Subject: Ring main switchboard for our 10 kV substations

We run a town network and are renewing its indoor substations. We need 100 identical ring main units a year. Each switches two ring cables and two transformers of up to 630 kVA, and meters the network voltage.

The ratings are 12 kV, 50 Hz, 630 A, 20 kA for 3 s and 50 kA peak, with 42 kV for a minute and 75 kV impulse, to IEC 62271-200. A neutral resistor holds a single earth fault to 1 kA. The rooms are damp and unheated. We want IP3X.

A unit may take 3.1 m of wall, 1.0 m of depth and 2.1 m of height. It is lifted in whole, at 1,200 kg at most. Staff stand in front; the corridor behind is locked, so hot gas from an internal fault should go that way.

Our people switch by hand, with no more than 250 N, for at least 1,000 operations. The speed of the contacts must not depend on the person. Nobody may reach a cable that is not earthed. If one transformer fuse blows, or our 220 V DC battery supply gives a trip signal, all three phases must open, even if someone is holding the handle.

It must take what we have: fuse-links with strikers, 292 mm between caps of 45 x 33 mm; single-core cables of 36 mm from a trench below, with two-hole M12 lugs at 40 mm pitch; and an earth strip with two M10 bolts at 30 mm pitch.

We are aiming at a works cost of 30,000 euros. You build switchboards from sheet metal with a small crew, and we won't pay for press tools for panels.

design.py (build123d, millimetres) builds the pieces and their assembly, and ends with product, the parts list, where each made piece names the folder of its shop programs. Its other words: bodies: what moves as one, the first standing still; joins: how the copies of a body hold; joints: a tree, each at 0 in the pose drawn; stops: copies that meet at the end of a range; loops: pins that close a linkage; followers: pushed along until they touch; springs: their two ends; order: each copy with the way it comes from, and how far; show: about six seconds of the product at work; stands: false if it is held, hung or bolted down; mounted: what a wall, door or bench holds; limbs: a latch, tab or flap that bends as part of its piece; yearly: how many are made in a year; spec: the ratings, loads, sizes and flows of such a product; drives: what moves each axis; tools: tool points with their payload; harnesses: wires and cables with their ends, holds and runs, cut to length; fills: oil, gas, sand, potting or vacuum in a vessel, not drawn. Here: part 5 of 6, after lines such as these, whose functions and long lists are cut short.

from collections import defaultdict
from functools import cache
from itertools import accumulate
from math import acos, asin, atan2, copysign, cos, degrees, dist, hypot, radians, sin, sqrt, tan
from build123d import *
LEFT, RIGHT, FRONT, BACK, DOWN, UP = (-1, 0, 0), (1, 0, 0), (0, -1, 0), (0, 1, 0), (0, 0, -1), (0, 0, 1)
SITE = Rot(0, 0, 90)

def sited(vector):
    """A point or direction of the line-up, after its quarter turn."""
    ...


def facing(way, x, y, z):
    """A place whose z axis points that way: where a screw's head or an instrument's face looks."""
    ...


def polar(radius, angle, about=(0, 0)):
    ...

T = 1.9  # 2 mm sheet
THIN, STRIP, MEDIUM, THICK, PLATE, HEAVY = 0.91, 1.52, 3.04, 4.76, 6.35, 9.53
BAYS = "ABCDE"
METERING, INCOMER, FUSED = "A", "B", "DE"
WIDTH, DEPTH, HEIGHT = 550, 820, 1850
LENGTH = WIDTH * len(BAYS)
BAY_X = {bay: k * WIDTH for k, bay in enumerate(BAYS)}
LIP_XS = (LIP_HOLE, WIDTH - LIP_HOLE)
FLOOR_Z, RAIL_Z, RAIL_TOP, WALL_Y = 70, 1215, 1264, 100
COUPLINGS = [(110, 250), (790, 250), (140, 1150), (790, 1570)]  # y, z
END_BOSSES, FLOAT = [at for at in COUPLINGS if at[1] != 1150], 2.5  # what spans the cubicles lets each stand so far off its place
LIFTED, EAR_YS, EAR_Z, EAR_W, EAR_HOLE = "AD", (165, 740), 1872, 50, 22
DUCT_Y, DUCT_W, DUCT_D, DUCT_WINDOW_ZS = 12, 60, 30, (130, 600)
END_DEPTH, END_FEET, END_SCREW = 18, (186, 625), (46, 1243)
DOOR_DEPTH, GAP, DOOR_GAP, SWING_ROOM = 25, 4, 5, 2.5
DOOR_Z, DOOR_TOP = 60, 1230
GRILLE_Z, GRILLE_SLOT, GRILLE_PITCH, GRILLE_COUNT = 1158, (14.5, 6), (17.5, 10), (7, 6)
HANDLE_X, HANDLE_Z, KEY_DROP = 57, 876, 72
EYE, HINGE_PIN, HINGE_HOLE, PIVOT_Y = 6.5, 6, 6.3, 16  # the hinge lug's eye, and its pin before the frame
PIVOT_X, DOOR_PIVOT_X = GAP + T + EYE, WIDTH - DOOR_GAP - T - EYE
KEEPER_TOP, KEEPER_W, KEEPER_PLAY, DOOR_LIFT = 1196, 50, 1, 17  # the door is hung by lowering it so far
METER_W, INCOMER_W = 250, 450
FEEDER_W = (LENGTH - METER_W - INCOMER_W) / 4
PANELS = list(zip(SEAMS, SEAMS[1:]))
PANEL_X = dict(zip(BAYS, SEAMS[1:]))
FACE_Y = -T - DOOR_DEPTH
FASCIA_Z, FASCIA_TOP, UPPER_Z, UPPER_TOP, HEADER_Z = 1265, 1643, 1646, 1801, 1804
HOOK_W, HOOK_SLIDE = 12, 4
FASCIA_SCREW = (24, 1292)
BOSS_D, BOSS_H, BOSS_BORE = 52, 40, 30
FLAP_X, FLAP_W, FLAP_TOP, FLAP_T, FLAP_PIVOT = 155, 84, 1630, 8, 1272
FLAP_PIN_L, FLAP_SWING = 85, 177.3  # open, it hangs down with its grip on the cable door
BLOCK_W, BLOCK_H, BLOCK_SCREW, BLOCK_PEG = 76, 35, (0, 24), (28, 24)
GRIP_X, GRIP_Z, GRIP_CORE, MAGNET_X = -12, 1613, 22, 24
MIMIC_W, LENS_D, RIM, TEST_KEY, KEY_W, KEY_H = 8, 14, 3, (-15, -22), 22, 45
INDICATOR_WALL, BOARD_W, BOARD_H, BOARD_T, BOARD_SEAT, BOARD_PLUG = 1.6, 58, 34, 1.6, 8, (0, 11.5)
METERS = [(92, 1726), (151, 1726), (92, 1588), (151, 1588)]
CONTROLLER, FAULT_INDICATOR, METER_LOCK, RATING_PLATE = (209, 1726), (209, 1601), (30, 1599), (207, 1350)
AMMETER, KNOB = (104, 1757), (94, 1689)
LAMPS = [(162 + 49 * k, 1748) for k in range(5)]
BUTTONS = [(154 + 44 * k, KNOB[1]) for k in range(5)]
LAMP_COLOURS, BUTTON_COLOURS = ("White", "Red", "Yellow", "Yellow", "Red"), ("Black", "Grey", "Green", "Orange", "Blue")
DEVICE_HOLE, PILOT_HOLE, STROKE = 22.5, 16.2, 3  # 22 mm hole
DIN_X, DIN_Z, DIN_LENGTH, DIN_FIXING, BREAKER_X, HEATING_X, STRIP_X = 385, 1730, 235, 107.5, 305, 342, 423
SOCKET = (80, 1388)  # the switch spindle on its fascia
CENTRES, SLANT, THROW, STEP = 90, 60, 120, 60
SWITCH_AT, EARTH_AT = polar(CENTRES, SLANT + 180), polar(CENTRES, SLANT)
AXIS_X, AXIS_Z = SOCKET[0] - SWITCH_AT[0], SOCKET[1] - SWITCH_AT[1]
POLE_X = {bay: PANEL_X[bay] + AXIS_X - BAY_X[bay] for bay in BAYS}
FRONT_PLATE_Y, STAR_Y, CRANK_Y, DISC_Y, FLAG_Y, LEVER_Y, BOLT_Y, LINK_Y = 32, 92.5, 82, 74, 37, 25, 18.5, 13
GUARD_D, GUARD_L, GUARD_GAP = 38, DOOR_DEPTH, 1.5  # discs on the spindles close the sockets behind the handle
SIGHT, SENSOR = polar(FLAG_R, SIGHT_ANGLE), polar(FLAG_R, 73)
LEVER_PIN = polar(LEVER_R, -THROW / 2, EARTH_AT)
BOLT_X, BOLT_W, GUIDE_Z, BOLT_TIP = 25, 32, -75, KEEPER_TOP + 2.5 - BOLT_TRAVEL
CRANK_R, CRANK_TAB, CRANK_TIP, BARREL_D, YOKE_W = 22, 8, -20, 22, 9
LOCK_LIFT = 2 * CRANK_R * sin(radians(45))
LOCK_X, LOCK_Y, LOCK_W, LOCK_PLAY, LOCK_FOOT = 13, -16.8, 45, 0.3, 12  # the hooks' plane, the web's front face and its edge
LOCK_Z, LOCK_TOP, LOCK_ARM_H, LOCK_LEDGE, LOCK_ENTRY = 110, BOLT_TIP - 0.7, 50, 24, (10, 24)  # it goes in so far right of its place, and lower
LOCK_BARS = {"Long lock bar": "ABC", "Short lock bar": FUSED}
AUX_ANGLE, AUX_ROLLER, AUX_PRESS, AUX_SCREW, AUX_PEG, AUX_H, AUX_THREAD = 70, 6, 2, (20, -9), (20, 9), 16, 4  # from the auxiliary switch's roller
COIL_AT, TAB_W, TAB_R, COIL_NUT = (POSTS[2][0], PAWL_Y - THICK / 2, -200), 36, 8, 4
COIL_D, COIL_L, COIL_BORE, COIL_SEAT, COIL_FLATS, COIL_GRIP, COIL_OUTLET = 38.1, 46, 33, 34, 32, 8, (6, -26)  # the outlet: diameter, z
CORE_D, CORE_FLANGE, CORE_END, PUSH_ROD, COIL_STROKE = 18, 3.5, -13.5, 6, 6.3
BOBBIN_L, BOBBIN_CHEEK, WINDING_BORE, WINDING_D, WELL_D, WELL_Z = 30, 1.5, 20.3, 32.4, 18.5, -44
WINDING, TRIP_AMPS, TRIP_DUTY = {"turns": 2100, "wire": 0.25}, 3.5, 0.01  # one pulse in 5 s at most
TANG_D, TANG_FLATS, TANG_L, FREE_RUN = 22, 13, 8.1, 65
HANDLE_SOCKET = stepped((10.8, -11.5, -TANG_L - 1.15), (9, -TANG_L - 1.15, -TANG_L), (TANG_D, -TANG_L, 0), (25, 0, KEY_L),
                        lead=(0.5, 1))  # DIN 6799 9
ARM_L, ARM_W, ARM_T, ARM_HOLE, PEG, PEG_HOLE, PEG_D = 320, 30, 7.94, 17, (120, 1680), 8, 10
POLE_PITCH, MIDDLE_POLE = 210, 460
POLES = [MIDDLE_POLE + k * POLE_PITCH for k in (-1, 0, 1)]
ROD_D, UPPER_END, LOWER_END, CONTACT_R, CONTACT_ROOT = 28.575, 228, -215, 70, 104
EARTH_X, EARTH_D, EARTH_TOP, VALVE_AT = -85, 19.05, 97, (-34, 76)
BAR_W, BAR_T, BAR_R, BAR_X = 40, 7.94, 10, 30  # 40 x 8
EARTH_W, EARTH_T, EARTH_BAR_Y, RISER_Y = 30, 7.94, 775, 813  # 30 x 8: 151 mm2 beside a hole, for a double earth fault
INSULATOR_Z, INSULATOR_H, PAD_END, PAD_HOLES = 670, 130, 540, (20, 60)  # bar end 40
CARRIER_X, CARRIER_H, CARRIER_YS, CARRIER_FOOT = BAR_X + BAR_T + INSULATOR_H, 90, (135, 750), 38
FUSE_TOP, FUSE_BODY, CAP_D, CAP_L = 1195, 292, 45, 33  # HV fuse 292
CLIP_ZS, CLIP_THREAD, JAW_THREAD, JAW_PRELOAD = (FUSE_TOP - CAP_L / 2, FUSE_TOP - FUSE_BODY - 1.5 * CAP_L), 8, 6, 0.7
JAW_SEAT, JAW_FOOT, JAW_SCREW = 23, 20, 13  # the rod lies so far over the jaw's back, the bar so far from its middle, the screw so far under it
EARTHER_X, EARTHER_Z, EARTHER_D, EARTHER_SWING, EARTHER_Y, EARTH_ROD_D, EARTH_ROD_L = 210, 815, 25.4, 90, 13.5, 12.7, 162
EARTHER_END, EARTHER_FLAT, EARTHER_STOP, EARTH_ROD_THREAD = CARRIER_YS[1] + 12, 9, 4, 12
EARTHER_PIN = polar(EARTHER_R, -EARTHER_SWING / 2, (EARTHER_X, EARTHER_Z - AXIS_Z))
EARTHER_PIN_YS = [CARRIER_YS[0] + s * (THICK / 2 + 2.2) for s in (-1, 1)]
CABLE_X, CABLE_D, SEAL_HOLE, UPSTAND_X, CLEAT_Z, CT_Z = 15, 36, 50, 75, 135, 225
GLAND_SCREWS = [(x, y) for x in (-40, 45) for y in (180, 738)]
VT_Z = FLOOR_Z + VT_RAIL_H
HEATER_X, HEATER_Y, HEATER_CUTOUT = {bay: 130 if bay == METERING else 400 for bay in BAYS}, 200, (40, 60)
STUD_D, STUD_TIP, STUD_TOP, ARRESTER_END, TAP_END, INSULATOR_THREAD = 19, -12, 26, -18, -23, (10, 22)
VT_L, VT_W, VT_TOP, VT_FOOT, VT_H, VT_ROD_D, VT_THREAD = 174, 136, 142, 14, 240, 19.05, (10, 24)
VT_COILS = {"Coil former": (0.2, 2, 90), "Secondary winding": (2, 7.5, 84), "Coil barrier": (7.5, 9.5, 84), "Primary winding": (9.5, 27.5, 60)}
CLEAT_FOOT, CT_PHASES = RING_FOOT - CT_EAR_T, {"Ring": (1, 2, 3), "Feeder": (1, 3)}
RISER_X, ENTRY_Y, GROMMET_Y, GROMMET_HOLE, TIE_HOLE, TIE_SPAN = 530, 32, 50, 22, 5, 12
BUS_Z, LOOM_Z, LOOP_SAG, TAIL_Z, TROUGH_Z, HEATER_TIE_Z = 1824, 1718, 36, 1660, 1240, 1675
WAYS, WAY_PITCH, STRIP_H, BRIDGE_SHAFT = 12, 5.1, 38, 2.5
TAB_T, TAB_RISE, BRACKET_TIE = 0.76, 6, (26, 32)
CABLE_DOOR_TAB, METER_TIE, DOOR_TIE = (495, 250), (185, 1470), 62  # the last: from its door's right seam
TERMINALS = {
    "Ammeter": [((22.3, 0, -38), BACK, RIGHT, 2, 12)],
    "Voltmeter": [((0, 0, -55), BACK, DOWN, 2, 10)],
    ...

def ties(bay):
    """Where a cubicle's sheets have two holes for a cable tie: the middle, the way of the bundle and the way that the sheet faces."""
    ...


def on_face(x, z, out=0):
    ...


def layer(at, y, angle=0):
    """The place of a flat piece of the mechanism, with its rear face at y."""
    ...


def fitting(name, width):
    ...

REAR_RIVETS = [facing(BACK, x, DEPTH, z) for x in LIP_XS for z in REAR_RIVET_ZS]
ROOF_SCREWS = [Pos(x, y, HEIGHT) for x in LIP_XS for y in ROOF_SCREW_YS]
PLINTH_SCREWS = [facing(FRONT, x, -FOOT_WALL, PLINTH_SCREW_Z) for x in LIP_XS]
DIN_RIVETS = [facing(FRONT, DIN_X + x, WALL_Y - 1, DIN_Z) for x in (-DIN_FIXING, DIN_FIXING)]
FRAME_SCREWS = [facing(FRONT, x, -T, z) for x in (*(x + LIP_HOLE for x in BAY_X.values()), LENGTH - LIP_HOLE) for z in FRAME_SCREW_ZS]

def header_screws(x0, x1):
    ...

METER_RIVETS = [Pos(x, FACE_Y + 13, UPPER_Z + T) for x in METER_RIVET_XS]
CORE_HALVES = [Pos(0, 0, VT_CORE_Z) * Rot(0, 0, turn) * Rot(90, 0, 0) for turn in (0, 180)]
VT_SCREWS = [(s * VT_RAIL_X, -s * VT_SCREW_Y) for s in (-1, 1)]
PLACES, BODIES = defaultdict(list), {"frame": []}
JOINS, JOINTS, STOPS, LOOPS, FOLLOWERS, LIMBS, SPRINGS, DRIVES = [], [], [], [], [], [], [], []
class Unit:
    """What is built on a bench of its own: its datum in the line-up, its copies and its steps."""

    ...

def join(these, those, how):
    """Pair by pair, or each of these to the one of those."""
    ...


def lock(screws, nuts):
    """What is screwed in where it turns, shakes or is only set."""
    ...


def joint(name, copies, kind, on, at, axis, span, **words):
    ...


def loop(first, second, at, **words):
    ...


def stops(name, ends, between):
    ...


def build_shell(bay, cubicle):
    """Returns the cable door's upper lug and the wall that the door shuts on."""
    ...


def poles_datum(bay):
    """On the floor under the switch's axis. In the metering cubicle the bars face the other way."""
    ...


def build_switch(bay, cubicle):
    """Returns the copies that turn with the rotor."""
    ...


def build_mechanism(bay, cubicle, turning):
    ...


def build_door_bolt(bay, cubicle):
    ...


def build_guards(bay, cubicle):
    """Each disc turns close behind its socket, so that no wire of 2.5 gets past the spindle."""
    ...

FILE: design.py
def build_lower_earth(bay, bench):
    """A link from the earthing lever swings three rods into jaws under the fuses."""
    z = EARTHER_Z - AXIS_Z
    unit = Unit(f"earthing shaft {bay}", bench.datum)
    shaft = unit.put("Earthing shaft", Pos(EARTHER_X, 0, z))
    join(unit.fasten("Shaft lever", [layer((EARTHER_X, z), EARTHER_Y + PLATE, -EARTHER_SWING / 2)]), shaft, "weld")
    bench.take(unit, way=FRONT, travel=820)
    pins = bench.put("Shaft pin", *[Pos(EARTHER_X, y, z - 20) for y in EARTHER_PIN_YS])
    join(pins, shaft, "press")
    blades = bench.put("Earthing blade", *[Pos(EARTHER_X, y, z) for y in POLES])
    link = bench.put("Earthing link", layer((0, 0), LINK_Y), path=[(0, 0, -330), (0, -100, 0)])
    screw = bench.fasten("Short shoulder screw", [layer(EARTHER_PIN, EARTHER_Y)])
    lock(screw, unit.copies[1:])
    screw += bench.fasten("Bolt", [facing(BACK, EARTHER_X, EARTHER_END, z)])  # for the earth braid
    lock(blades + screw[1:], shaft)
    joint(f"earthing link {bay}", link, "hinge", f"earth {bay}", bench.point(LEVER_PIN[0], LINK_Y, LEVER_PIN[1]), BACK, [0, THROW])
    joint(f"lower earth {bay}", unit.copies + pins + blades + screw, "hinge", "frame",
          bench.point(EARTHER_X, CARRIER_YS[0], z), FRONT, [0, EARTHER_SWING])
    loop(f"earthing link {bay}", f"lower earth {bay}", bench.point(EARTHER_PIN[0], LINK_Y - THICK / 2, EARTHER_PIN[1]))


def build_voltage_transformer(name, datum):
    """The coils are wound one over the other, the core's halves are bonded through them, and the whole is cast under vacuum."""
    unit = Unit(name, datum)
    former, *wound = VT_COILS
    coils = unit.put(former) + [unit.form(piece, "wound")[0] for piece in wound]
    join(coils[1:], coils, "glue")  # taped, until the resin soaks them
    join(unit.put("Primary terminal"), coils[-1:], "solder")
    join(*(unit.put("Cut core", half, way=way) for half, way in zip(CORE_HALVES, (LEFT, RIGHT))), "glue")
    unit.put("Secondary block", way=LEFT, travel=80)
    join(list(unit.copies), unit.form("Voltage transformer", "poured"), "overmould")
    return unit


def build_current_transformer(bay):
    kind, unit = cable_kind(bay), Unit(f"current transformer {bay}", poles_datum(bay) * Pos(CABLE_X, 0, CT_Z))
    inserts = unit.put(f"{kind} block")
    for k in CT_PHASES[kind]:
        ring = Unit(f"wound core {bay}{k}", unit.datum * Pos(0, POLES[k - 1], 0))
        core = ring.put("Ring core")
        winding = ring.form(f"{kind} winding", "wound")
        join(winding, core, "glue")  # taped, until the resin soaks it
        unit.take(ring, way=LEFT)
        inserts = inserts + winding
    join(inserts, unit.form(f"{kind} transformer", "poured"), "overmould")
    return unit


def cable_kind(bay):
    return "Feeder" if bay in FUSED else "Ring"


def build_cable_room(bay, cubicle):
    """Returns the fuse clips, if there are any."""
    room = cubicle.about(poles_datum(bay))
    poles, away = [Pos(0, y, 0) for y in POLES], RIGHT if bay == METERING else LEFT
    if bay == METERING:
        for k, y in enumerate(POLES, 1):
            room.take(build_voltage_transformer(f"voltage transformer {k}", room.datum * Pos(0, y, VT_Z)), way=FRONT, travel=DEPTH)
        room.fasten("Foot bolt", [Pos(u, y + v, VT_Z + VT_FOOT) for u, v in VT_SCREWS for y in POLES], 35, [(0, -DEPTH, 0)])
    else:
        glands = Unit(f"gland plate {bay}", room.datum)
        plate = glands.put("Gland plate", Pos(0, 0, FLOOR_Z))
        join(glands.put("Cable seal", *[Pos(CABLE_X, y, FLOOR_Z) for y in POLES]), plate, "snap")
        glands.take(build_current_transformer(bay), way=LEFT, travel=140)
        glands.put("Cable cleat", *[Pos(CABLE_X, y, CLEAT_Z) for y in POLES], way=LEFT, travel=140)
        glands.fasten("Cleat bolt", [facing(RIGHT, UPSTAND_X + MEDIUM, y, CLEAT_Z) for y in POLES])
        room.take(glands, path=[(0, 0, 10), (0, -DEPTH, 0)])
        room.fasten("Sheet screw", [Pos(x, y, FLOOR_Z + MEDIUM) for x, y in GLAND_SCREWS], 240)
    fused, clips = bay in METERING + FUSED, []
    for piece in ("Upper fuse bar", "Lower fuse bar" if bay in FUSED else "Metering bar") if fused else ("Dropper",):
        room.put(piece, *poles, path=[(10 * away[0], 0, 0), (0, 0, 15 if piece == "Metering bar" else -15), (0, 620, 0)])
    room.fasten("Short bar bolt", [facing(DOWN, 0, y, AXIS_Z + LOWER_END - BAR_T) for y in POLES]
                + [facing(LEFT, BAR_X, y, INSULATOR_Z) for y in POLES], 27)
    if fused:
        clips = room.put("Fuse clip", *[facing(way, 0, y, z) for way, z in zip((DOWN, UP), CLIP_ZS) for y in POLES], way=away)
        room.fasten("Clip screw", [facing(LEFT, BAR_X - THIN, y, z) for z in CLIP_ZS for y in POLES], 80)
    if bay in FUSED:
        room.put("Earthing jaw", *[facing(LEFT, BAR_X + BAR_T + JAW_FOOT, y, EARTHER_Z - JAW_SEAT) for y in POLES], way=RIGHT)
        room.fasten("Button screw", [facing(RIGHT, BAR_X + BAR_T + STRIP, y, EARTHER_Z - JAW_SEAT - JAW_SCREW) for y in POLES])
    if bay == METERING:
        room.fasten("Short bar bolt", [Pos(0, y, VT_Z + VT_H + BAR_T) for y in POLES])
    return clips


def fit_cam(bench, name, door, moving, cam, screw, x, z, y, angle, way_out):
    """The cam of a quarter-turn lock, with its front face at y."""
    copies = moving + bench.put(cam, layer((x, z), y + MEDIUM, angle), path=[(0, 5, 0), *way_out])
    copies += bench.fasten(screw, [facing(BACK, x, y + MEDIUM, z)], 11, way_out)
    lock(copies[-1:], moving)
    joint(name, copies, "hinge", door, bench.point(x, y, z), FRONT, [0, 90], holds_by="hand")  # the lock's own detent


def weld_loom_bracket(door, leaf, x, z, angle):
    """Its tie lies at that place."""
    join(door.put("Loom bracket", facing(BACK, x, FACE_Y + T, z) * Rot(0, 0, angle) * Pos(-Vector(BRACKET_TIE)), way=BACK), leaf, "weld")


def hang(name, unit, loose, pivot, lug, jamb, after):
    joint(name, [c for c in unit.copies if c not in loose], "hinge", "frame", pivot, UP, [0, 90], after=after, holds_by="hand")
    stops(name, [0], unit.copies[:1] + jamb)
    stops(name, [90], unit.copies[:1] + lug)


def build_cable_door(bay, cubicle, lug, jamb):
    door, seat = Unit(f"cable door {bay}", cubicle.datum), facing(FRONT, HANDLE_X, -DOOR_DEPTH, HANDLE_Z)
    leaf = door.put("Cable door")
    keeper = door.put("Keeper", Pos(POLE_X[bay] + BOLT_X, 0, KEEPER_TOP), way=BACK)
    join(keeper, leaf, "weld")  # projection weld
    FOLLOWERS.append({"joint": f"bolt catch {bay}", "between": [f"bolt catch {bay}", *keeper], "toward": 1})
    join(door.fasten("Earth tab", [facing(BACK, CABLE_DOOR_TAB[0], T - DOOR_DEPTH, CABLE_DOOR_TAB[1]) * Rot(0, 0, 90)]), leaf, "weld")
    join(door.fasten("Pane", [facing(BACK, WIDTH / 2, T - DOOR_DEPTH, GRILLE_Z)]), leaf, "glue")
    handle = door.step(door.place("Handle plate", seat) + door.place("Handle", seat), FRONT)[1:]
    door.fasten("Ring nut", [facing(BACK, HANDLE_X, T - DOOR_DEPTH, HANDLE_Z)])
    bar = door.put(next(piece for piece, bays in LOCK_BARS.items() if bay in bays),
                   path=[(0, 0, -LOCK_ENTRY[1]), (LOCK_ENTRY[0], 0, 0), (0, 60, 0)])
    handle += door.put("Door cam", layer((HANDLE_X, HANDLE_Z), T + MEDIUM, -45), way=BACK)
    handle += door.fasten("Button screw", [facing(BACK, HANDLE_X, T + MEDIUM, HANDLE_Z)])
    lock(handle[-1:], handle[:1])
    cubicle.take(door, path=[(0, 0, DOOR_LIFT), (0, -120, 0)])

    earthed, (x, z) = {f"switch {bay}": 0, f"earth {bay}": THROW}, polar(CRANK_R, -45, (HANDLE_X, HANDLE_Z))
    hang(f"door {bay}", door, handle + bar, door.point(DOOR_PIVOT_X, -PIVOT_Y, DOOR_Z), lug, jamb, earthed | {f"handle {bay}": 90})
    joint(f"handle {bay}", handle, "hinge", f"door {bay}", door.point(HANDLE_X, T, HANDLE_Z), FRONT, [0, 90], after=earthed,
          holds_by="hand")  # the bar's weight turns it shut
    joint(f"lock bar {bay}", bar, "slide", f"door {bay}", door.point(HANDLE_X, LOCK_Y, HANDLE_Z), UP, [0, LOCK_LIFT])
    loop(f"lock bar {bay}", f"handle {bay}", door.point(x, LOCK_Y + MEDIUM / 2, z), type="slot", along=sited(RIGHT))


def build_cubicle(bay):
    cubicle = Unit(f"cubicle {bay}", Pos(BAY_X[bay], 0, 0))
    lug, jamb = build_shell(bay, cubicle)
    turning = build_switch(bay, cubicle)
    clips = build_cable_room(bay, cubicle)
    build_mechanism(bay, cubicle, turning)
    if clips:
        piece, way = ("Transformer fuse", LEFT) if bay in FUSED else ("Metering fuse", RIGHT)
        join(clips, cubicle.about(poles_datum(bay)).put(piece, *[Pos(0, y, FUSE_TOP) for y in POLES], way=way), "snap")
    build_cable_door(bay, cubicle, lug, jamb)
    build_door_bolt(bay, cubicle)
    build_guards(bay, cubicle)
    x = POLE_X[bay] + EARTH_X
    cubicle.put("Earth strap", Pos(x, 0, 0), way=BACK, travel=620)
    cubicle.fasten("Bolt", [Pos(x, MIDDLE_POLE, AXIS_Z + EARTH_TOP + EARTH_T)])
    return cubicle


def build_control_rail(bay, lineup):
    room = lineup.about(Pos(BAY_X[bay], 0, 0))
    rail = room.fasten("DIN rail", [facing(FRONT, DIN_X, WALL_Y, DIN_Z)], 130)
    room.rivet("Thin rivet", DIN_RIVETS, rail, [f"Front wall {bay}-1"])
    for piece, x in [("Control breaker", BREAKER_X), ("Terminal strip", STRIP_X)] + [("Heating breaker", HEATING_X)] * (bay == METERING):
        join(room.fasten(piece, [facing(FRONT, x, WALL_Y - 7.5, DIN_Z)], 130), rail, "snap")
    if bay in FUSED:
        plug = room.fasten("Suppressor", [facing(FRONT, STRIP_X + 4 * WAY_PITCH, WALL_Y - 7.5 - STRIP_H, DIN_Z)], 90)
        join(plug, [f"Terminal strip-{BAYS.index(bay) + 1}"], "press")


def build_operating_handle(lineup):
    """It hangs on a peg behind the meter door."""
    x, z = PEG
    eye = (x, WALL_Y + HANDLE_SOCKET[0][1], z - (ARM_HOLE - PEG_D) / 2 - ARM_L)
    handle, seat = Unit("operating handle", Pos()), facing(FRONT, *eye) * Rot(0, 0, 90)
    arm = handle.put("Handle arm", seat * Pos(0, 0, -ARM_T))
    socket = handle.fasten("Handle socket", [seat])
    clip = handle.put("Pin clip", seat * Pos(0, 0, -TANG_L - 1.1), way=DOWN, travel=35)
    lineup.take(handle, path=[(0, 0, (ARM_HOLE - PEG_D) / 2), (0, -130, 0)])
    join(arm, ["Handle peg-1"], "rests")
    joint("handle socket", socket + clip, "hinge", "frame", eye, FRONT, [0, FREE_RUN], holds_by="hand")
    stops("handle socket", (0, FREE_RUN), socket + arm)


def snap_in(unit, panel, piece, *spots):
    join(unit.fasten(piece, [on_face(*at) for at in spots], 90), panel, "snap")


def ring_nuts(unit, piece, spots):
    unit.fasten(piece, [facing(BACK, x, FACE_Y + T, z) for x, z in spots], 60)


def push_button(name, copies, on, at):
    joint(name, copies[-1:], "slide", on, at, BACK, [0, STROKE], holds_by="hand")  # its own spring returns it


def build_fascia(bay, width, lineup):
    unit = Unit(f"fascia {bay}", Pos(PANEL_X[bay], 0, 0))
    panel = unit.put("Narrow fascia" if width == INCOMER_W else "Slotted fascia" if bay in FUSED else "Fascia")
    join(unit.put("Fascia spacer", layer(FASCIA_SCREW, -T), way=BACK), panel, "weld")
    socket = layer((AXIS_X + EARTH_AT[0], AXIS_Z + EARTH_AT[1]), FACE_Y + T + GUARD_L)
    join(unit.put("Guard tube", socket, way=BACK), panel, "weld")
    tab = facing(BACK, fitting("Earth tab", width)[0], FACE_Y + T, fitting("Earth tab", width)[1])
    join(unit.fasten("Earth tab", [tab]), panel, "weld")  # spot weld
    boss = unit.fasten("Socket boss", [on_face(*SOCKET)])
    join(unit.fasten("Boss ring", [on_face(*SOCKET, BOSS_H - 2)]), boss, "glue")
    pivot, sight = on_face(FLAP_X, FLAP_PIVOT, FLAP_T / 2), (AXIS_X + SIGHT[0], AXIS_Z + SIGHT[1])

    cover = Unit(f"flap {bay}", unit.datum)
    flap = cover.put("Flap", pivot)
    hook = cover.put("Flap hook", Pos(FLAP_X + GRIP_X - MEDIUM / 2, 0, GRIP_Z) * Plane.YZ.location, way=BACK)
    magnet = cover.put("Flap magnet", on_face(FLAP_X + MAGNET_X, GRIP_Z), way=BACK)
    join(hook + magnet, flap, "glue")
    hinge = cover.put("Flap block", pivot, way=DOWN)
    join(cover.fasten("Flap pin", [pivot * facing(RIGHT, -FLAP_PIN_L / 2, 0, 0)], 90), hinge, "glue")
    unit.take(cover, way=FRONT, travel=90)
    unit.fasten("Block screw", [facing(BACK, FLAP_X + BLOCK_SCREW[0], FACE_Y + T, FLAP_PIVOT + BLOCK_SCREW[1])])
    ring_nuts(unit, "Boss nut", [SOCKET])
    joint(f"flap {bay}", flap + hook + magnet, "hinge", "frame", list((unit.datum * pivot).position), RIGHT, [0, FLAP_SWING],
          holds_by="hand")  # its magnet holds it shut
    stops(f"flap {bay}", [0], flap + panel)
    stops(f"flap {bay}", [FLAP_SWING], [*flap, f"Cable door-{BAYS.index(bay) + 1}"])

    plate = unit.fasten("Sight plate", [on_face(*sight)])
    join(plate, panel, "glue")
    join(unit.fasten("Sight lens", [on_face(*sight)]), plate, "glue")
    join(unit.fasten("Mimic bar", [on_face(FLAP_X + (FLAP_W + MIMIC_W) / 2 + 1, (FLAP_PIVOT + FLAP_TOP) / 2 - 2)]), panel, "glue")
    for piece in ("Label holder", "Lamp tag", "Legend strip"):
        join(unit.fasten(piece, [on_face(*fitting(piece, width))]), panel, "glue")
    for piece in ("Green pilot", "Red pilot", "Counter"):
        snap_in(unit, panel, piece, fitting(piece, width))
    x, z = fitting("Voltage indicator", width)
    case = unit.fasten("Voltage indicator", [on_face(x, z)])
    join(case + unit.fasten("Indicator board", [facing(BACK, x, FACE_Y + BOARD_SEAT, z) * Rot(0, 0, 180)]), panel + case, "snap")
    snap_in(unit, panel, "Relay case", fitting("Relay case", width))
    at = on_face(*fitting("Test switch case", width))
    key = at * Pos(*TEST_KEY, -2)
    test = unit.step(unit.place("Test switch case", at) + unit.place("Test key", key), FRONT, 120)
    join(test[:1], panel, "snap")
    push_button(f"test key {bay}", test, "frame", list((unit.datum * key).position))
    lineup.take(unit, path=[(HOOK_SLIDE, 0, 0), (0, -130, 0)])
    lineup.fasten("Fascia screw", [unit.datum * on_face(*FASCIA_SCREW)])


def hinge_places(x1, z0, z1):
    """The two lugs of an upper door whose right seam is at x1, and their pins."""
    at = Pos(x1 - PIVOT_X, -T - PIVOT_Y, 0)
    return [at * Pos(0, 0, z) for z in (z1 - T - THICK, z0 + T + 0.5)], [at * Pos(0, 0, z) for z in (z1 - 7.5, z0)]


def hang_upper(name, latch, door, loose, x1, z0, lugs, frame, lineup):
    lineup.take(door, way=FRONT, travel=100)
    pins = hinge_places(x1, z0, UPPER_TOP)[1]
    if z0 == UPPER_Z:
        join(lineup.put("Hinge rod", pins[1] * Pos(0, 0, -0.5), travel=220), lugs[1:], "press")
    else:
        join(lineup.put("Hinge pin", pins[0]) + lineup.put("Hinge pin", pins[1], way=DOWN, travel=20), lugs, "press")
    hang(name, door, loose, list(pins[1].position), lugs[1:], frame, {latch: 90})


def build_instrument_door(bay, width, lugs, frame, lineup):
    name = f"instrument door {bay}"
    door = Unit(name, Pos(PANEL_X[bay], 0, 0))
    panel = door.put("Control door" if width == INCOMER_W else "Instrument door")
    weld_loom_bracket(door, panel, width - DOOR_TIE, LOOM_Z, -90)
    snap_in(door, panel, "Ammeter", AMMETER)
    knob = door.step(door.place("Knob collar", on_face(*KNOB)) + door.place("Knob", on_face(*KNOB)), FRONT)[1:]
    ring_nuts(door, "Ring nut", [KNOB])
    caps = []
    if width == INCOMER_W:
        for colour, at in zip(LAMP_COLOURS, LAMPS):
            door.fasten(f"{colour} lamp", [on_face(*at)], 70)
        for colour, at in zip(BUTTON_COLOURS, BUTTONS):
            button = door.step(door.place("Button body", on_face(*at)) + door.place(f"{colour} button", on_face(*at)), FRONT, 70)
            push_button(f"{colour.lower()} button", button, name, door.point(at[0], FACE_Y, at[1]))
            caps += button[1:]
        ring_nuts(door, "Ring nut", LAMPS + BUTTONS)
    hang_upper(name, f"knob {bay}", door, knob + caps, PANEL_X[bay] + width, UPPER_Z, lugs, frame, lineup)
    fit_cam(lineup, f"knob {bay}", name, knob, "Knob cam", "Button screw", PANEL_X[bay] + KNOB[0], KNOB[1], 0, -90,
            [(0, 0, -150), (0, -80, 0)])


def build_meter_door(lugs, frame, lineup):
    door, seat = Unit("meter door", Pos()), on_face(*METER_LOCK, STRIP)
    lower = door.put("Lower meter panel")
    weld_loom_bracket(door, lower, *METER_TIE, 0)
    upper = door.put("Upper meter panel")
    door.rivet("Shell rivet", METER_RIVETS, upper, lower)
    snap_in(door, upper, "Voltmeter", *METERS[:2])
    snap_in(door, upper, "Heater controller", CONTROLLER)
    snap_in(door, lower, "Voltmeter", *METERS[2:])
    snap_in(door, lower, "Fault indicator", FAULT_INDICATOR)
    join(door.fasten("Rating plate", [on_face(*RATING_PLATE)]) + door.fasten("Lock plate", [on_face(*METER_LOCK)]), lower, "glue")
    plug = door.step(door.place("Lock body", seat) + door.place("Lock plug", seat), FRONT)[1:]
    ring_nuts(door, "Lock nut", [METER_LOCK])
    hang_upper("meter door", "meter lock", door, plug, METER_W, FASCIA_Z, lugs, frame, lineup)
    fit_cam(lineup, "meter lock", "meter door", plug, "Lock cam", "Lock screw", *METER_LOCK, 0, 180,
            [(0, 0, -150), (260, 0, 0), (0, -80, 0)])


def build_busbars(lineup):
    top, xs = AXIS_Z + UPPER_END, [BAY_X[bay] + POLE_X[bay] for bay in BAYS]
    for piece, bay, x in zip(("End busbar", "Busbar", "Busbar", "Short busbar"), BAYS[-2::-1], xs[-2::-1]):
        for k, y in enumerate(POLES, 1):
            bar = Unit(f"{piece.lower()} {bay}{k}", Pos(x, y, top))
            copper = bar.put(piece)
            join(bar.form(f"{piece} sleeve", "wound"), copper, "glue")  # self-fusing tape
            lineup.take(bar, path=[(0, 0, 20), (-x - WIDTH, 0, 0)])
    lineup.fasten("Short bar bolt", [Pos(x, y, top + BAR_T) for x in (xs[0], xs[-1]) for y in POLES], 200)
    lineup.fasten("Busbar bolt", [Pos(x, y, top + 2 * BAR_T) for x in xs[1:-1] for y in POLES], 200)
    lineup.put("Earth bar", Pos(0, EARTH_BAR_Y, FLOOR_Z), way=LEFT, travel=LENGTH)
    lineup.fasten("Busbar bolt", [Pos(x + EARTH_X, EARTH_BAR_Y, FLOOR_Z + 2 * EARTH_T) for x in xs], then=[(-35, 0, 0), (0, 100, 0)])


def build_end(side, lineup):
    name, x, out = ("Left", 0, LEFT) if side < 0 else ("Right", LENGTH, RIGHT)
    end = Unit(f"{name.lower()} end", Pos(x, 0, 0))
    sheet = end.put(f"{name} end sheet")
    inward = RIGHT if side < 0 else LEFT
    join(end.put("End boss", *[facing(out, 0, y, z) for y, z in END_BOSSES], way=inward), sheet, "weld")
    join(end.put("End spacer", facing(out, 0, *END_SCREW), way=inward), sheet, "weld")
    join(end.put("End foot", *[Pos(side * END_DEPTH / 2, y, 0) for y in END_FEET], way=DOWN), sheet, "weld")
    lineup.take(end, way=out)
    lineup.fasten("Bolt", [facing(inward, x - side * T, y, z) for y, z in END_BOSSES], 45)
    lineup.fasten("Long sheet screw", [facing(out, x + side * END_DEPTH, *END_SCREW)])


def build_lineup():
    lineup = Unit("line-up", Pos())
    for bay in BAYS:
        lineup.take(build_cubicle(bay), way=RIGHT)
        if BAY_X[bay]:
            lineup.fasten("Bolt", [facing(RIGHT, BAY_X[bay] + T, y, z) for y, z in COUPLINGS], 45)
            lineup.fasten("Nut", [facing(LEFT, BAY_X[bay] - T, y, z) for y, z in COUPLINGS], 45)
    build_busbars(lineup)
    for side in (-1, 1):
        build_end(side, lineup)
    for bay in BAYS:
        build_control_rail(bay, lineup)
    build_operating_handle(lineup)
    bays = [Pos(x, 0, 0) for x in BAY_X.values()]
    for k, (at, sheet) in enumerate(zip(bays, lineup.put("Rear wall", *bays, way=BACK)), 1):
        for wall, x in zip(("Left wall", "Right wall"), LIP_XS):
            lineup.rivet("Shell rivet", [at * rivet for rivet in REAR_RIVETS if rivet.position.X == x], [sheet], [f"{wall}-{k}"])
    for bay, at in zip(BAYS, bays):
        plinth = Unit(f"plinth {bay}", at)
        rail = plinth.put("Plinth rail")
        join(plinth.put("Plinth foot", *[Pos(x, 0, 0) for x in LIP_XS], way=FRONT), rail, "weld")  # TIG
        lineup.take(plinth, way=FRONT)
    lineup.fasten("Sheet screw", [at * screw for at in bays for screw in PLINTH_SCREWS])

    frame = Unit("front frame", Pos())
    sheet = frame.put("Front frame")
    lugs = [[frame.put(piece, at, way=FRONT)[0]
             for piece, at in zip(("Rod lug" if x0 else "Hinge lug", "Hinge lug"), hinge_places(x1, UPPER_Z if x0 else FASCIA_Z, UPPER_TOP)[0])]
            for x0, x1 in PANELS]
    join(sum(lugs, []), sheet, "weld")
    lineup.take(frame, way=FRONT, travel=180)
    lineup.fasten("Sheet screw", FRAME_SCREWS)
    build_meter_door(lugs[0], sheet, lineup)
    for bay, (x0, x1), pair in zip(BAYS, PANELS[1:], lugs[1:]):
        build_instrument_door(bay, x1 - x0, pair, sheet, lineup)
        build_fascia(bay, x1 - x0, lineup)
    for piece, panels in (("Meter header", PANELS[:1]), ("Narrow header", PANELS[1:2]), ("Header", PANELS[2:])):
        lineup.put(piece, *[Pos(x0, 0, 0) for x0, _ in panels], way=FRONT, travel=100)
    lineup.fasten("Sheet screw", [at for panel in PANELS for at in header_screws(*panel)])

    for bay, at in zip(BAYS, bays):
        lineup.put("Notched roof" if bay in LIFTED else "Roof", at)
    lineup.fasten("Roof screw", [at * screw for at in bays for screw in ROOF_SCREWS])
    return lineup


# ---- Supplies and their wires
# 10 kV, 630 A, runs in bars: from the site's ring cables on the droppers' pads in B and C, through their switches to the busbars, and
#   down through the switches and fuses of A to the voltage transformers, and of D and E to the pads for the site's transformer cables.
# 220 V DC, 1 A and 3.5 A for each trip: from the station battery (fused at 16 A) up A's duct, and along the five control breakers (6 A).
# Each breaker feeds its fascia's relay. The relay reads the position and the test key, and drives the two pilots, the counter
#   and, in D and E, the trip coil: through the auxiliary switch, which breaks its current as the blades part, and with a varistor
#   across it. A's also feeds the fault indicator and the white lamp, and its relay watches the voltage: it drives
#   four lamps and reads five buttons on the control door.
# 230 V AC, 1.1 A: from the station's board (fused at 10 A) up A's duct to the heating breaker (6 A), through the controller on the
#   meter door, and along the terminal strips to the 50 W heater of each cable room.
# 100 V, 30 VA a phase: from the three voltage transformers to A's relay and the four voltmeters.
# 1 A: from the current transformers to the relay, and one phase on through the ammeter; that of B also through A's ammeter.
#   A contact of B's relay, which sees all three phases and their sum, sets the fault indicator.
# 0.2 mA, under 40 V: from the capacitors in the post insulators, by screened leads, to the indicator boards. The screens are wired
#   to earth, and each tap has its arrester to its stud in the earthed carrier, so that a pulled plug stays under 90 V.
# Earth: from the earth bar to each terminal strip, and on to the doors and the transformers' secondaries; from the bar to the voltage
#   transformers' star point and cores; a braid to each earthing shaft.

PLUS, MINUS, SIGNAL, CURRENT, EARTH = "1 mm2 red", "1 mm2 blue", "1 mm2 black", "2.5 mm2 black", "2.5 mm2 green-yellow"
BATTERY, LINE, NEUTRAL = (("+220V", "2.5 mm2 red"), ("0V", "2.5 mm2 blue")), "1 mm2 brown", "1 mm2 blue"
BOND = "1 mm2 green-yellow"
PHASES = ("yellow", "green", "red")
METERED, CURRENT_WAYS = {"Ring": (2, 3, 1), "Feeder": (1, 3)}, (6, 8, 5)  # the first phase also feeds the ammeter; their ways on the strip
LEADS = {"ferrule": 5, "lead": 0, "solder": 1, "open": 0, "spade": 12, "ring": 11, "plug": 0, "Mini-Fit": 10}  # from a terminal to where its wire is free
WIDE = {"radius": 16}  # for screened leads, cables and thick looms
HARNESSES = []


def copy_near(piece, point):
    return f"{piece}-{min(range(len(PLACES[piece])), key=lambda k: (PLACES[piece][k].position - point).length) + 1}"

class Harness:
    """Its points are measured from a datum in the line-up; its lengths follow from the way that the fitter dresses it."""

    def __init__(self, name, x, after):
        self.datum, self.nodes = SITE * Pos(x, 0, 0), {}
        self.words = {"name": name, "after": after, "ends": {}, "holds": {}, "runs": [], "wires": [], "cables": []}
        HARNESSES.append(self.words)

    def point(self, at):
        return (self.datum * Pos(at)).position

    def end(self, key, piece, near, place, by, count=1, pitch=0, **words):
        """On the copy that lies nearest to that point; place: the middle, the row and the way out, in the piece."""
        copy = copy_near(piece, self.point(near))
        mouth = Plane(PLACES[piece][int(copy.rpartition("-")[2]) - 1] * Plane(*place).location)
        if pitch:
            words["pins"] = {str(k + 1): list(mouth.origin + mouth.x_dir * pitch * (k - (count - 1) / 2)) for k in range(count)}
        described = {"board": copy} if by == "plug" else {"on": copy, "by": by, "at": list(mouth.origin), "out": list(mouth.z_dir), "row": list(mouth.x_dir)}
        self.words["ends"][key] = described | words
        self.nodes[key] = mouth.origin + mouth.z_dir * LEADS[by.split()[0]], mouth.z_dir

    def terminals(self, key, piece, near, row=0, **words):
        *place, count, pitch = TERMINALS[piece][row]
        self.end(key, piece, near, place, "ferrule", count, pitch, **words)

    def earth_blade(self, key, piece, near):
        self.end(key, piece, near, ((-6, 0, TAB_RISE - TAB_T / 2), BACK, RIGHT), "spade 6.3")

    def earth_ring(self, bay, out, key="bar"):
        self.end(key, "Busbar bolt", (POLE_X[bay] + EARTH_X, EARTH_BAR_Y, FLOOR_Z), (Vector(out) * 3, UP, out), "ring M10")

    def loose_end(self, key, by, at, out, **words):
        self.words["ends"][key] = {"by": by, "at": list(self.point(at)), "out": sited(out), "row": sited(BACK), **words}
        self.nodes[key] = self.point(at) + Vector(sited(out)) * LEADS[by.split()[0]], Vector(sited(out))

    def hold(self, key, at, along, **how):
        self.nodes[key] = self.point(at), Vector(sited(along))
        self.words["holds"][key] = {**how, "at": list(self.point(at)), "along": sited(along)}

    def tie(self, bay, piece, rises):
        """rises: how far each bundle's middle stands off the sheet."""
        copy = f"{piece} {bay}-1" if f"{piece} {bay}" in PLACES else copy_near(piece, (SITE * Pos(BAY_X[bay] + 200, 0, 0)).position)
        for key, rise in rises.items():
            spot = ties(bay)[piece][key.removesuffix(f" {bay}")]
            at = (self.datum.inverse() * SITE * Pos(BAY_X[bay], 0, 0) * Pos(spot.origin + spot.z_dir * rise)).position
            self.hold(key, at, spot.x_dir, tie=copy)

    def bracket(self, key, x, z, along, rise):
        """The tie on a door's loom bracket, and the door's earth wire."""
        at = (x, FACE_Y + T + TAB_RISE + rise, z)
        self.hold(key, at, along, tie=copy_near("Loom bracket", self.point(at)))
        self.earth_blade(f"{key} earth", "Loom bracket", at)
        self.run(key, f"{key} earth")
        self.wire("PE", EARTH, 0, "strip.11", f"{key} earth.1")

    def stick(self, key, sheet, at, along):
        """A self-adhesive tie base."""
        self.hold(key, at, along, by="glue", on=sheet)

    def run(self, start, *points, radius=8, square=False, slack=0, **words):
        """Through the points, or round a square corner, to the end or hold that is named last. With slack it hangs free."""
        *points, stop = points
        (a, out), (b, back) = self.nodes[start], self.nodes[stop]
        points = [*map(self.point, points)]
        out, back = (way if key in self.words["ends"] else way * copysign(1, way.dot(toward))
                     for key, way, toward in ((start, out, [*points, b][0] - a), (stop, back, [a, *points][-1] - b)))
        if square:
            first, second = a + out * (b - a).dot(out), b + back * (a - b).dot(back)
            points = [first, second] if (first - second).length > 3 * radius else [(first + second) / 2]
        line = [a, a + out * radius, *points, b + back * radius, b]
        legs = [q - p for p, q in zip(line, line[1:])]
        turns = [radians(min(first.get_angle(second), 110)) for first, second in zip(legs, legs[1:])]
        length = sum(leg.length for leg in legs) - sum(radius * (2 * tan(turn / 2) - turn) for turn in turns) + slack
        self.words["runs"].append({"via": [start, round(length), *map(list, points), stop], "dressed": not slack, **words})

    def trunk(self, *keys, **words):
        for start, stop in zip(keys, keys[1:]):
            self.run(start, stop, **words)

    def wire(self, net, size, amps, *pins):
        """From pin to pin; two wires on one pin have a twin ferrule."""
        self.words["wires"] += [[net, a, b, size, amps] for a, b in zip(pins, pins[1:])]

    def cable(self, kind, d, start, stop, *cores):
        self.words["cables"].append({"kind": kind, "d": d, "from": start, "to": stop, "cores": cores})


def panel_width(bay):
    return INCOMER_W if bay == METERING else FEEDER_W


def wire_fascia(bay):
    """It is wired on the bench; its tail goes to the underside of the terminal strip when the fascia hangs."""
    width, shift = panel_width(bay), BAY_X[bay] - PANEL_X[bay]
    loom = Harness(f"Fascia {bay}", PANEL_X[bay], f"Test key-{BAYS.index(bay) + 1}")
    for key, piece in {"relay": "Relay case", "key": "Test switch case", "counter": "Counter", "red": "Red pilot", "green": "Green pilot"}.items():
        x, z = fitting(piece, width)
        loom.terminals(key, piece, (x, 0, z))
    tails = {"breaker": ("Control breaker", 1, BREAKER_X, 62), "strip": ("Terminal strip", 2, STRIP_X + 30, 76)}
    if bay in METERING + INCOMER:
        tails["spare"] = ("Terminal strip", 3, STRIP_X - 30, 76)
    x, z = fitting("Relay case", width)
    hub = x - 85
    loom.hold("hub", (hub, 35, z), UP)
    loom.earth_blade("earth", "Earth tab", (x, 0, z))
    for key in ("relay", "key", "counter", "red", "green", "earth"):
        loom.run("hub", key, square=True)
    for key, (piece, row, u, y) in tails.items():
        loom.terminals(key, piece, (shift + u, 0, DIN_Z), row, after=f"@fascia {bay}")
        across = [(hub, 45, TAIL_Z), (shift + u, y, TAIL_Z)] if abs(shift + u - hub) > 30 else [(hub, 35, TAIL_Z - 30), (shift + u, y, TAIL_Z + 10)]
        loom.run("hub", *across, key, cover="ties")

    powered = ["strip.4"] * (bay in METERING + FUSED)
    loom.wire(f"L+ {bay}", PLUS, 0.1, "strip.1", "breaker.1", "relay.1", "key.1")
    loom.wire(f"L- {bay}", MINUS, 0.1, *powered, "breaker.2", "relay.2", "counter.2", "red.2", "green.2")
    loom.wire("PE", EARTH, 0, "strip.11", "earth.1")
    loom.wire(f"POSITION {bay}", SIGNAL, 0.01, "strip.2", "relay.3")
    loom.wire(f"KEY {bay}", SIGNAL, 0.01, "key.2", "relay.4")
    loom.wire(f"OPEN {bay}", SIGNAL, 0.01, "relay.5", "green.1")
    loom.wire(f"CLOSED {bay}", SIGNAL, 0.01, "relay.6", "counter.1", "red.1")
    if bay not in FUSED:
        loom.terminals("alarms", "Relay case", (x, 0, z), 1)
        loom.run("hub", "alarms", square=True)
    if bay == METERING:
        loom.wire(f"L+ {bay}", PLUS, 0.1, "key.1", "strip.3")
        for k, (net, colour) in enumerate(zip(("U1", "U2", "U3", "UN"), (*PHASES, "blue"))):
            loom.wire(net, f"1.5 mm2 {colour}", 0.1, f"strip.{6 + k}", f"relay.{9 + k}")
        for k in range(1, len(LAMPS + BUTTONS)):
            loom.wire(f"SIGNAL {k}", SIGNAL, 0.01, f"alarms.{k}", f"spare.{k}")
        return
    for k, way, pin in zip(METERED[cable_kind(bay)], CURRENT_WAYS, ("relay.9", "relay.11", "alarms.11")):
        loom.wire(f"I{k} {bay}", f"2.5 mm2 {PHASES[k - 1]}", 1, f"strip.{way}", pin)
    loom.wire(f"METER {bay}", CURRENT, 1, "spare.12" if bay == INCOMER else "relay.10", "strip.7")
    loom.wire(f"STAR {bay}", CURRENT, 1, *["alarms.12"] * (bay not in FUSED), "relay.12", "strip.9")
    if bay == INCOMER:
        loom.wire(f"METER {METERING}", CURRENT, 1, "relay.10", "spare.11")
        loom.wire(f"L+ {METERING}", PLUS, 0.01, "spare.9", "relay.7")
        loom.wire("FAULT", SIGNAL, 0.01, "relay.8", "spare.10")
    if bay in FUSED:
        loom.wire(f"TRIP {bay}", SIGNAL, TRIP_AMPS, "relay.7", "strip.3")


def wire_cable_room(loom, bay):
    """The earth wire and the transformers' wires enter the duct at its foot, the sensors' leads half way up."""
    x, side = POLE_X[bay], -1 if bay == METERING else 1
    window, web = WIDTH - DUCT_D - T, x + side * (CARRIER_X + THICK)
    thicker = 1.5 * (bay == METERING)
    loom.tie(bay, "Floor", {f"floor {key}": rise + thicker for key, rise in ((3, 3), (2, 4), (1, 4), ("front", 6))})
    loom.tie(bay, "Duct", {f"duct {k}": 7.5 + thicker for k in range(1, 6)})
    loom.tie(bay, "Carrier", {"carrier 3": 2.5, "carrier 2": 3.5, "carrier 1": 4})
    loom.earth_ring(bay, LEFT if bay == METERING else FRONT)
    round_rail = [(x + EARTH_X - 55, EARTH_BAR_Y, FLOOR_Z + 12)] * (bay == METERING)
    loom.run("bar", *round_rail, "floor 3")
    loom.trunk("floor 3", "floor 2", "floor 1")
    loom.run("floor 1", "floor front", square=True)
    loom.run("floor front", (window - 25, 44, DUCT_WINDOW_ZS[0] - 15), (window + 10, 44, DUCT_WINDOW_ZS[0]), "duct 1", cover="sleeve", **WIDE)
    loom.trunk(*(f"duct {k}" for k in range(1, 6)), cover="ties")
    loom.run("duct 5", (RISER_X, GROMMET_Y, RAIL_Z - 25), (RISER_X, GROMMET_Y, RAIL_Z + 20), "low", cover="sleeve", **WIDE)
    loom.earth_blade("cable door", "Earth tab", (CABLE_DOOR_TAB[0], 0, CABLE_DOOR_TAB[1]))
    loom.run("floor front", (490, 30, 120), "cable door", slack=35)
    loom.wire("PE", EARTH, 0, "strip.12", "bar.1")
    loom.wire("PE", EARTH, 0, "star.1" if bay == METERING else "bar.1", "cable door.1")

    u, z = fitting("Voltage indicator", panel_width(bay))
    u += PANEL_X[bay] - BAY_X[bay]
    loom.end("indicator", "Indicator board", (u, 0, z), ((*BOARD_PLUG, BOARD_T + 9.8), RIGHT, UP), "plug", ref="J1")
    spare = ([(u - 65, 55, 1350), (u - 55, 55, 1415), (u + 5, 55, 1415), (u, 50, 1335)] if bay == METERING else
             [(RISER_X - 10, 62, 1420), (RISER_X - 60, 55, 1420), (min(u, RISER_X - 50), 50, 1350)])
    loom.run("low", (RISER_X, 62, 1342), *spare, (u, 32, 1320), "indicator", slack=10)  # a loop that lets the fascia come right off
    for k, y in enumerate(POLES, 1):
        loom.end(f"tap {k}", "Sensor capacitor", (web, y, INSULATOR_Z), ((0, 0, TAP_END), BACK, DOWN), "solder", 2, 1.6, after=f"@cubicle {bay}")
        loom.run(f"tap {k}", (web + side * 46, y, INSULATOR_Z), (web + side * 42, y - 28, INSULATOR_Z - 18), f"carrier {k}", **WIDE)
        loom.cable("1x0.25 screened cable", 3, f"tap {k}", "indicator",
                   [f"TAP{k}", "1", str(2 * k - 1), "white", 0.001], ["GND", "2", str(2 * k), "screen", 0.001])
    loom.trunk("carrier 3", "carrier 2", "carrier 1")
    loom.wire("PE>GND", BOND, 0, "bar.1" if bay == METERING else "strip.12", "tap 1.2")
    under = (web + side * 6, CARRIER_YS[0] + 5, DUCT_WINDOW_ZS[1])
    loom.terminals("heater", "Heater", (HEATER_X[bay], HEATER_Y, FLOOR_Z))
    if bay == METERING:
        for key, z in (("wall 2", 540), ("wall 1", 200)):
            loom.stick(key, "Left wall-1", (T + 4, 60, z), UP)
        loom.stick("floor left", f"Floor {bay}-1", (180, 50, FLOOR_Z + 5), RIGHT)
        loom.run("carrier 1", under, (T + 4, 60, under[2]), "wall 2", cover="sleeve", **WIDE)
        loom.run("wall 2", "wall 1", cover="sleeve")
        loom.run("wall 1", "floor left", square=True, cover="sleeve", **WIDE)
        loom.run("floor left", "floor front", cover="sleeve")
    else:
        loom.run("carrier 1", under, *((u, 44, DUCT_WINDOW_ZS[1]) for u in (window - 45, window + 10)), "duct 3", cover="sleeve", **WIDE)
    loom.run("heater", "floor left" if bay == METERING else "floor front", square=True, cover="sleeve")


def wire_door(loom, bay, rise):
    """The loop round an instrument door's hinge."""
    right = PANEL_X[bay] - BAY_X[bay] + panel_width(bay)
    loom.bracket("hinge", right - DOOR_TIE, LOOM_Z, RIGHT, rise)
    sag = LOOP_SAG * (bay in FUSED)  # where the hinge stands close to the riser
    loom.run("top", (RISER_X - 4, 55, LOOM_Z - sag), (right - 35, 16, LOOM_Z - sag / 3), "hinge", slack=30, cover="spiral", **WIDE)
    loom.terminals("ammeter", "Ammeter", (right - panel_width(bay) + AMMETER[0], 0, AMMETER[1]))


def wire_cubicle(bay):
    """All that is fixed to the shell and the doors rises on the front wall, and ends on top of the terminal strip."""
    x, (u, v) = POLE_X[bay], SENSOR
    loom = Harness(f"Cubicle {bay}", BAY_X[bay], f"Knob cam-{BAYS.index(bay) + 1}")
    loom.terminals("strip", "Terminal strip", (STRIP_X, 0, DIN_Z))
    loom.tie(bay, "Front wall", dict.fromkeys(("low", "middle", "high", "top"), 12 if bay == METERING else 8) | {"heater tie": 3})
    loom.trunk("low", "middle", "high", "top", cover="ties")
    loom.run("middle", "heater tie", square=True)
    wire_cable_room(loom, bay)

    loom.tie(bay, "Front wall", {"sensor tie": 3})
    cores = [[f"L+ {bay}", "1", "1", "brown", 0.01], [f"POSITION {bay}", "2", "2", "blue", 0.01]]
    if bay in FUSED:
        loom.end("sensor", "Auxiliary switch", (x, 0, AXIS_Z), ((36, -9, AUX_H), RIGHT, UP), "lead")
        way, cable = [], ("4x0.5 cable", 5)
        cores += [[f"TRIP {bay}", "3", "3", "black", TRIP_AMPS], [f"COIL {bay}", "4", "5", "grey", TRIP_AMPS]]
    else:
        loom.end("sensor", "Position sensor", (x, 0, AXIS_Z), ((0, 0, 30), RIGHT, UP), "lead")
        way, cable = [(x + u, -16, AXIS_Z + v), (x + u + 12, -16, 1614), (x + u + 16, 38, 1650)], ("2x0.5 cable", 4)
    loom.run("sensor", *way, (x + u + 16, WALL_Y - 3, 1650), "sensor tie", **WIDE)
    loom.run("sensor tie", "high", square=True, **WIDE)
    loom.cable(*cable, "sensor", "strip", *cores)
    return loom


def wire_feeder(bay):
    loom, x, left = wire_cubicle(bay), POLE_X[bay], PANEL_X[bay] - BAY_X[bay]
    loom.run("top", (RISER_X, 92, 1800), (STRIP_X + 30, 76, 1800), "strip", **WIDE)
    wire_door(loom, bay, 4)
    loom.stick("leaf", f"Instrument door-{BAYS.index(bay)}", (left + 220, FACE_Y + T + 6, LOOM_Z), RIGHT)
    loom.trunk("hinge", "leaf", "ammeter")
    loom.wire(f"METER {bay}", CURRENT, 1, "strip.7", "ammeter.1")
    loom.wire(f"STAR {bay}", CURRENT, 1, "ammeter.2", "strip.10")

    loom.terminals("heating", "Terminal strip", (STRIP_X, 0, DIN_Z), 3)
    loom.run("heater tie", (STRIP_X - 30, 76, HEATER_TIE_Z), "heating")
    loom.wire("HEAT", LINE, 0.22, "heating.6", "heater.1")
    loom.wire("N", NEUTRAL, 0.22, "heating.7", "heater.2")

    loom.tie(bay, "Gland plate", {"upstand": 4.5})
    loom.run("upstand", *((x + UPSTAND_X - 4.5, y, FLOOR_Z + z) for y, z in ((145, 107), (145, 6), (60, 6))), "floor front", cover="sleeve", **WIDE)
    loom.terminals("ct", f"{cable_kind(bay)} block", (x, 0, CT_Z))
    loom.run("ct", "upstand")
    for k, way in zip(METERED[cable_kind(bay)], CURRENT_WAYS):
        loom.wire(f"I{k} {bay}", f"2.5 mm2 {PHASES[k - 1]}", 1, f"ct.{k}", f"strip.{way}")
    loom.wire(f"STAR {bay}", CURRENT, 1, "ct.4", "strip.9")
    if bay in FUSED:
        wire_trip_coil(loom, bay)


def wire_trip_coil(loom, bay):
    """Its two leads end in a plug, so that it is changed from the front."""
    x, leads = POLE_X[bay], Harness(f"Coil leads {bay}", BAY_X[bay], f"@trip winding {bay}")
    outlet, plug = (WINDING_D / 2, 0, COIL_OUTLET[1] + CORE_FLANGE + BOBBIN_L - BOBBIN_CHEEK), (x + 60, COIL_AT[1], TROUGH_Z)
    leads.end("winding", "Trip winding", (x, 0, TROUGH_Z), (outlet, BACK, RIGHT), "lead")
    leads.loose_end("coil", "Mini-Fit 2", plug, LEFT, mates=f"Cubicle {bay}.coil", fitted_in_place=True)
    leads.run("winding", "coil", cover="sleeve")
    loom.loose_end("coil", "Mini-Fit 2", plug, RIGHT, mates=f"Coil leads {bay}.coil")
    loom.tie(bay, "Front wall", {"trough left": 3, "trough right": 3})
    loom.trunk("coil", "trough left", "trough right")
    loom.run("trough right", "low", square=True)
    for pin, (net, colour, way) in enumerate(((f"COIL {bay}", "black", 5), (f"L- {bay}", "blue", 4)), 1):
        leads.wire(net, f"0.5 mm2 PTFE {colour}", TRIP_AMPS, f"winding.{pin}", f"coil.{pin}")
        loom.wire(net, f"1 mm2 {colour}", TRIP_AMPS, f"coil.{pin}", f"strip.{way}")


def wire_braid(bay):
    x = POLE_X[bay]
    braid = Harness(f"Earth braid {bay}", BAY_X[bay], "Earth bar-1")
    braid.end("shaft", "Earthing shaft", (x, 0, EARTHER_Z), ((0, EARTHER_END, 0), BACK, (-1, 0, -1)), "ring M8")
    braid.earth_ring(bay, RIGHT)
    braid.run("shaft", (x + EARTHER_X - 30, 785, 700), (x + EARTHER_X - 10, 785, 300), (x + 70, EARTH_BAR_Y, 95), "bar", slack=30)
    braid.wire("PE", "16 mm2 flex green-yellow", 0, "shaft.1", "bar.1")


def wire_control_door(loom):
    door, left = "Control door-1", PANEL_X[METERING]
    wire_door(loom, METERING, 7)
    holds = [*(f"row {k}" for k in range(len(LAMPS) - 1)), "hinge"]
    for hold, (x, _) in zip(holds, LAMPS[:-1]):
        loom.stick(hold, door, (left + x + 30, FACE_Y + T + 6, LOOM_Z), RIGHT)
    loom.trunk(*holds)
    loom.run(holds[0], (left + AMMETER[0] + 42, -12, LOOM_Z), (left + AMMETER[0] + 42, 11, AMMETER[1]), "ammeter")
    for k, (hold, colour, (x, z), (u, v)) in enumerate(zip(holds, LAMP_COLOURS, LAMPS, BUTTONS)):
        loom.terminals(f"lamp {k}", f"{colour} lamp", (left + x, 0, z))
        loom.terminals(f"button {k}", "Button body", (left + u, 0, v))
        loom.trunk(f"lamp {k}", hold, f"button {k}", radius=6)
        loom.wire(f"SIGNAL {k + 5}", SIGNAL, 0.01, f"button {k}.2", f"spare.{k + 5}")
        if k:
            loom.wire(f"SIGNAL {k}", SIGNAL, 0.01, f"spare.{k}", f"lamp {k}.1")
    loom.wire(f"L+ {METERING}", PLUS, 0.05, "strip.3", *(f"button {k}.1" for k in reversed(range(len(BUTTONS)))), "lamp 0.1")
    loom.wire(f"L- {METERING}", MINUS, 0.05, "strip.4", *(f"lamp {k}.2" for k in reversed(range(len(LAMPS)))))


def wire_meter_door(loom):
    loom.tie(METERING, "Front wall", dict.fromkeys(("trough right", "trough left", "meter tie"), 7))
    loom.run("low", "trough right", square=True, cover="ties")
    loom.run("trough right", "trough left", cover="ties")
    loom.run("trough left", *((x, WALL_Y - 17, TROUGH_Z - 10) for x in (280, 205)), "meter tie", cover="ties")  # round the rear plate's arm
    loom.bracket("meter hinge", *METER_TIE, UP, 7)
    loom.run("meter tie", (195, 35, 1390), "meter hinge", slack=45, cover="spiral", **WIDE)
    rows = {"lower row": {"fault": ("Fault indicator", FAULT_INDICATOR), "volts 3": ("Voltmeter", METERS[2]), "volts 4": ("Voltmeter", METERS[3])},
            "upper row": {"humidity": ("Heater controller", CONTROLLER), "volts 1": ("Voltmeter", METERS[0]), "volts 2": ("Voltmeter", METERS[1])}}
    for (row, units), (_, level) in zip(rows.items(), METERS[::-2]):
        loom.hold(row, (180, 55, level - 50), UP)
        for key, (piece, (x, z)) in units.items():
            loom.terminals(key, piece, (x, 0, z))
            loom.run(row, key, square=True)
    loom.trunk("meter hinge", *rows, cover="ties")
    loom.wire(f"L+ {METERING}", PLUS, 0.05, "strip.3", "fault.1")
    loom.wire(f"L- {METERING}", MINUS, 0.05, "strip.4", "fault.2")
    for k, between_phases in enumerate((["volts 4.1"], [], ["volts 4.2"]), 1):
        loom.wire(f"U{k}", f"1.5 mm2 {PHASES[k - 1]}", 0.1, f"strip.{5 + k}", f"volts {k}.1", *between_phases)
    loom.wire("UN", "1.5 mm2 blue", 0.1, "strip.10", "volts 3.2", "volts 2.2", "volts 1.2")


def link_bays(loom, bay, heat, neutral):
    """Both supplies go on from that cubicle to the next, through the notches in the side walls."""
    onto = BAYS[BAYS.index(bay) + 1]
    left, inner = f"bus left {onto}", f"bus in {onto}"
    loom.tie(bay, "Front wall", {"bus out": 5, "bus right": 11 if bay == METERING else 4})
    loom.tie(onto, "Front wall", {left: 5, inner: 5})
    loom.terminals("breaker", "Control breaker", (BREAKER_X, 0, DIN_Z))
    loom.terminals("next breaker", "Control breaker", (WIDTH + BREAKER_X, 0, DIN_Z))
    loom.terminals("next strip", "Terminal strip", (WIDTH + STRIP_X, 0, DIN_Z), 1)
    loom.trunk("breaker", "bus out", "bus right")
    loom.run("bus right", (WIDTH - 20, 60, 1798), (WIDTH + 20, 60, 1798), left, cover="sleeve")
    loom.trunk(left, inner, "next breaker")
    loom.run(inner, (WIDTH + STRIP_X - 30, 76, 1810), "next strip")
    for pin, (net, size) in enumerate(BATTERY, 1):
        loom.wire(net, size, 1, f"breaker.{pin}", f"next breaker.{pin}")
    loom.wire("HEAT", LINE, 0.9, heat, "next strip.6")
    loom.wire("N", NEUTRAL, 0.9, neutral, "next strip.7")


def wire_link(bay):
    link = Harness(f"Bus link {bay}", BAY_X[bay], f"Terminal strip-{len(BAYS)}")
    link.terminals("spare", "Terminal strip", (STRIP_X, 0, DIN_Z), 1)
    link_bays(link, bay, "spare.6", "spare.7")
    link.run("bus right", (STRIP_X - 30, 88, BUS_Z), "spare")
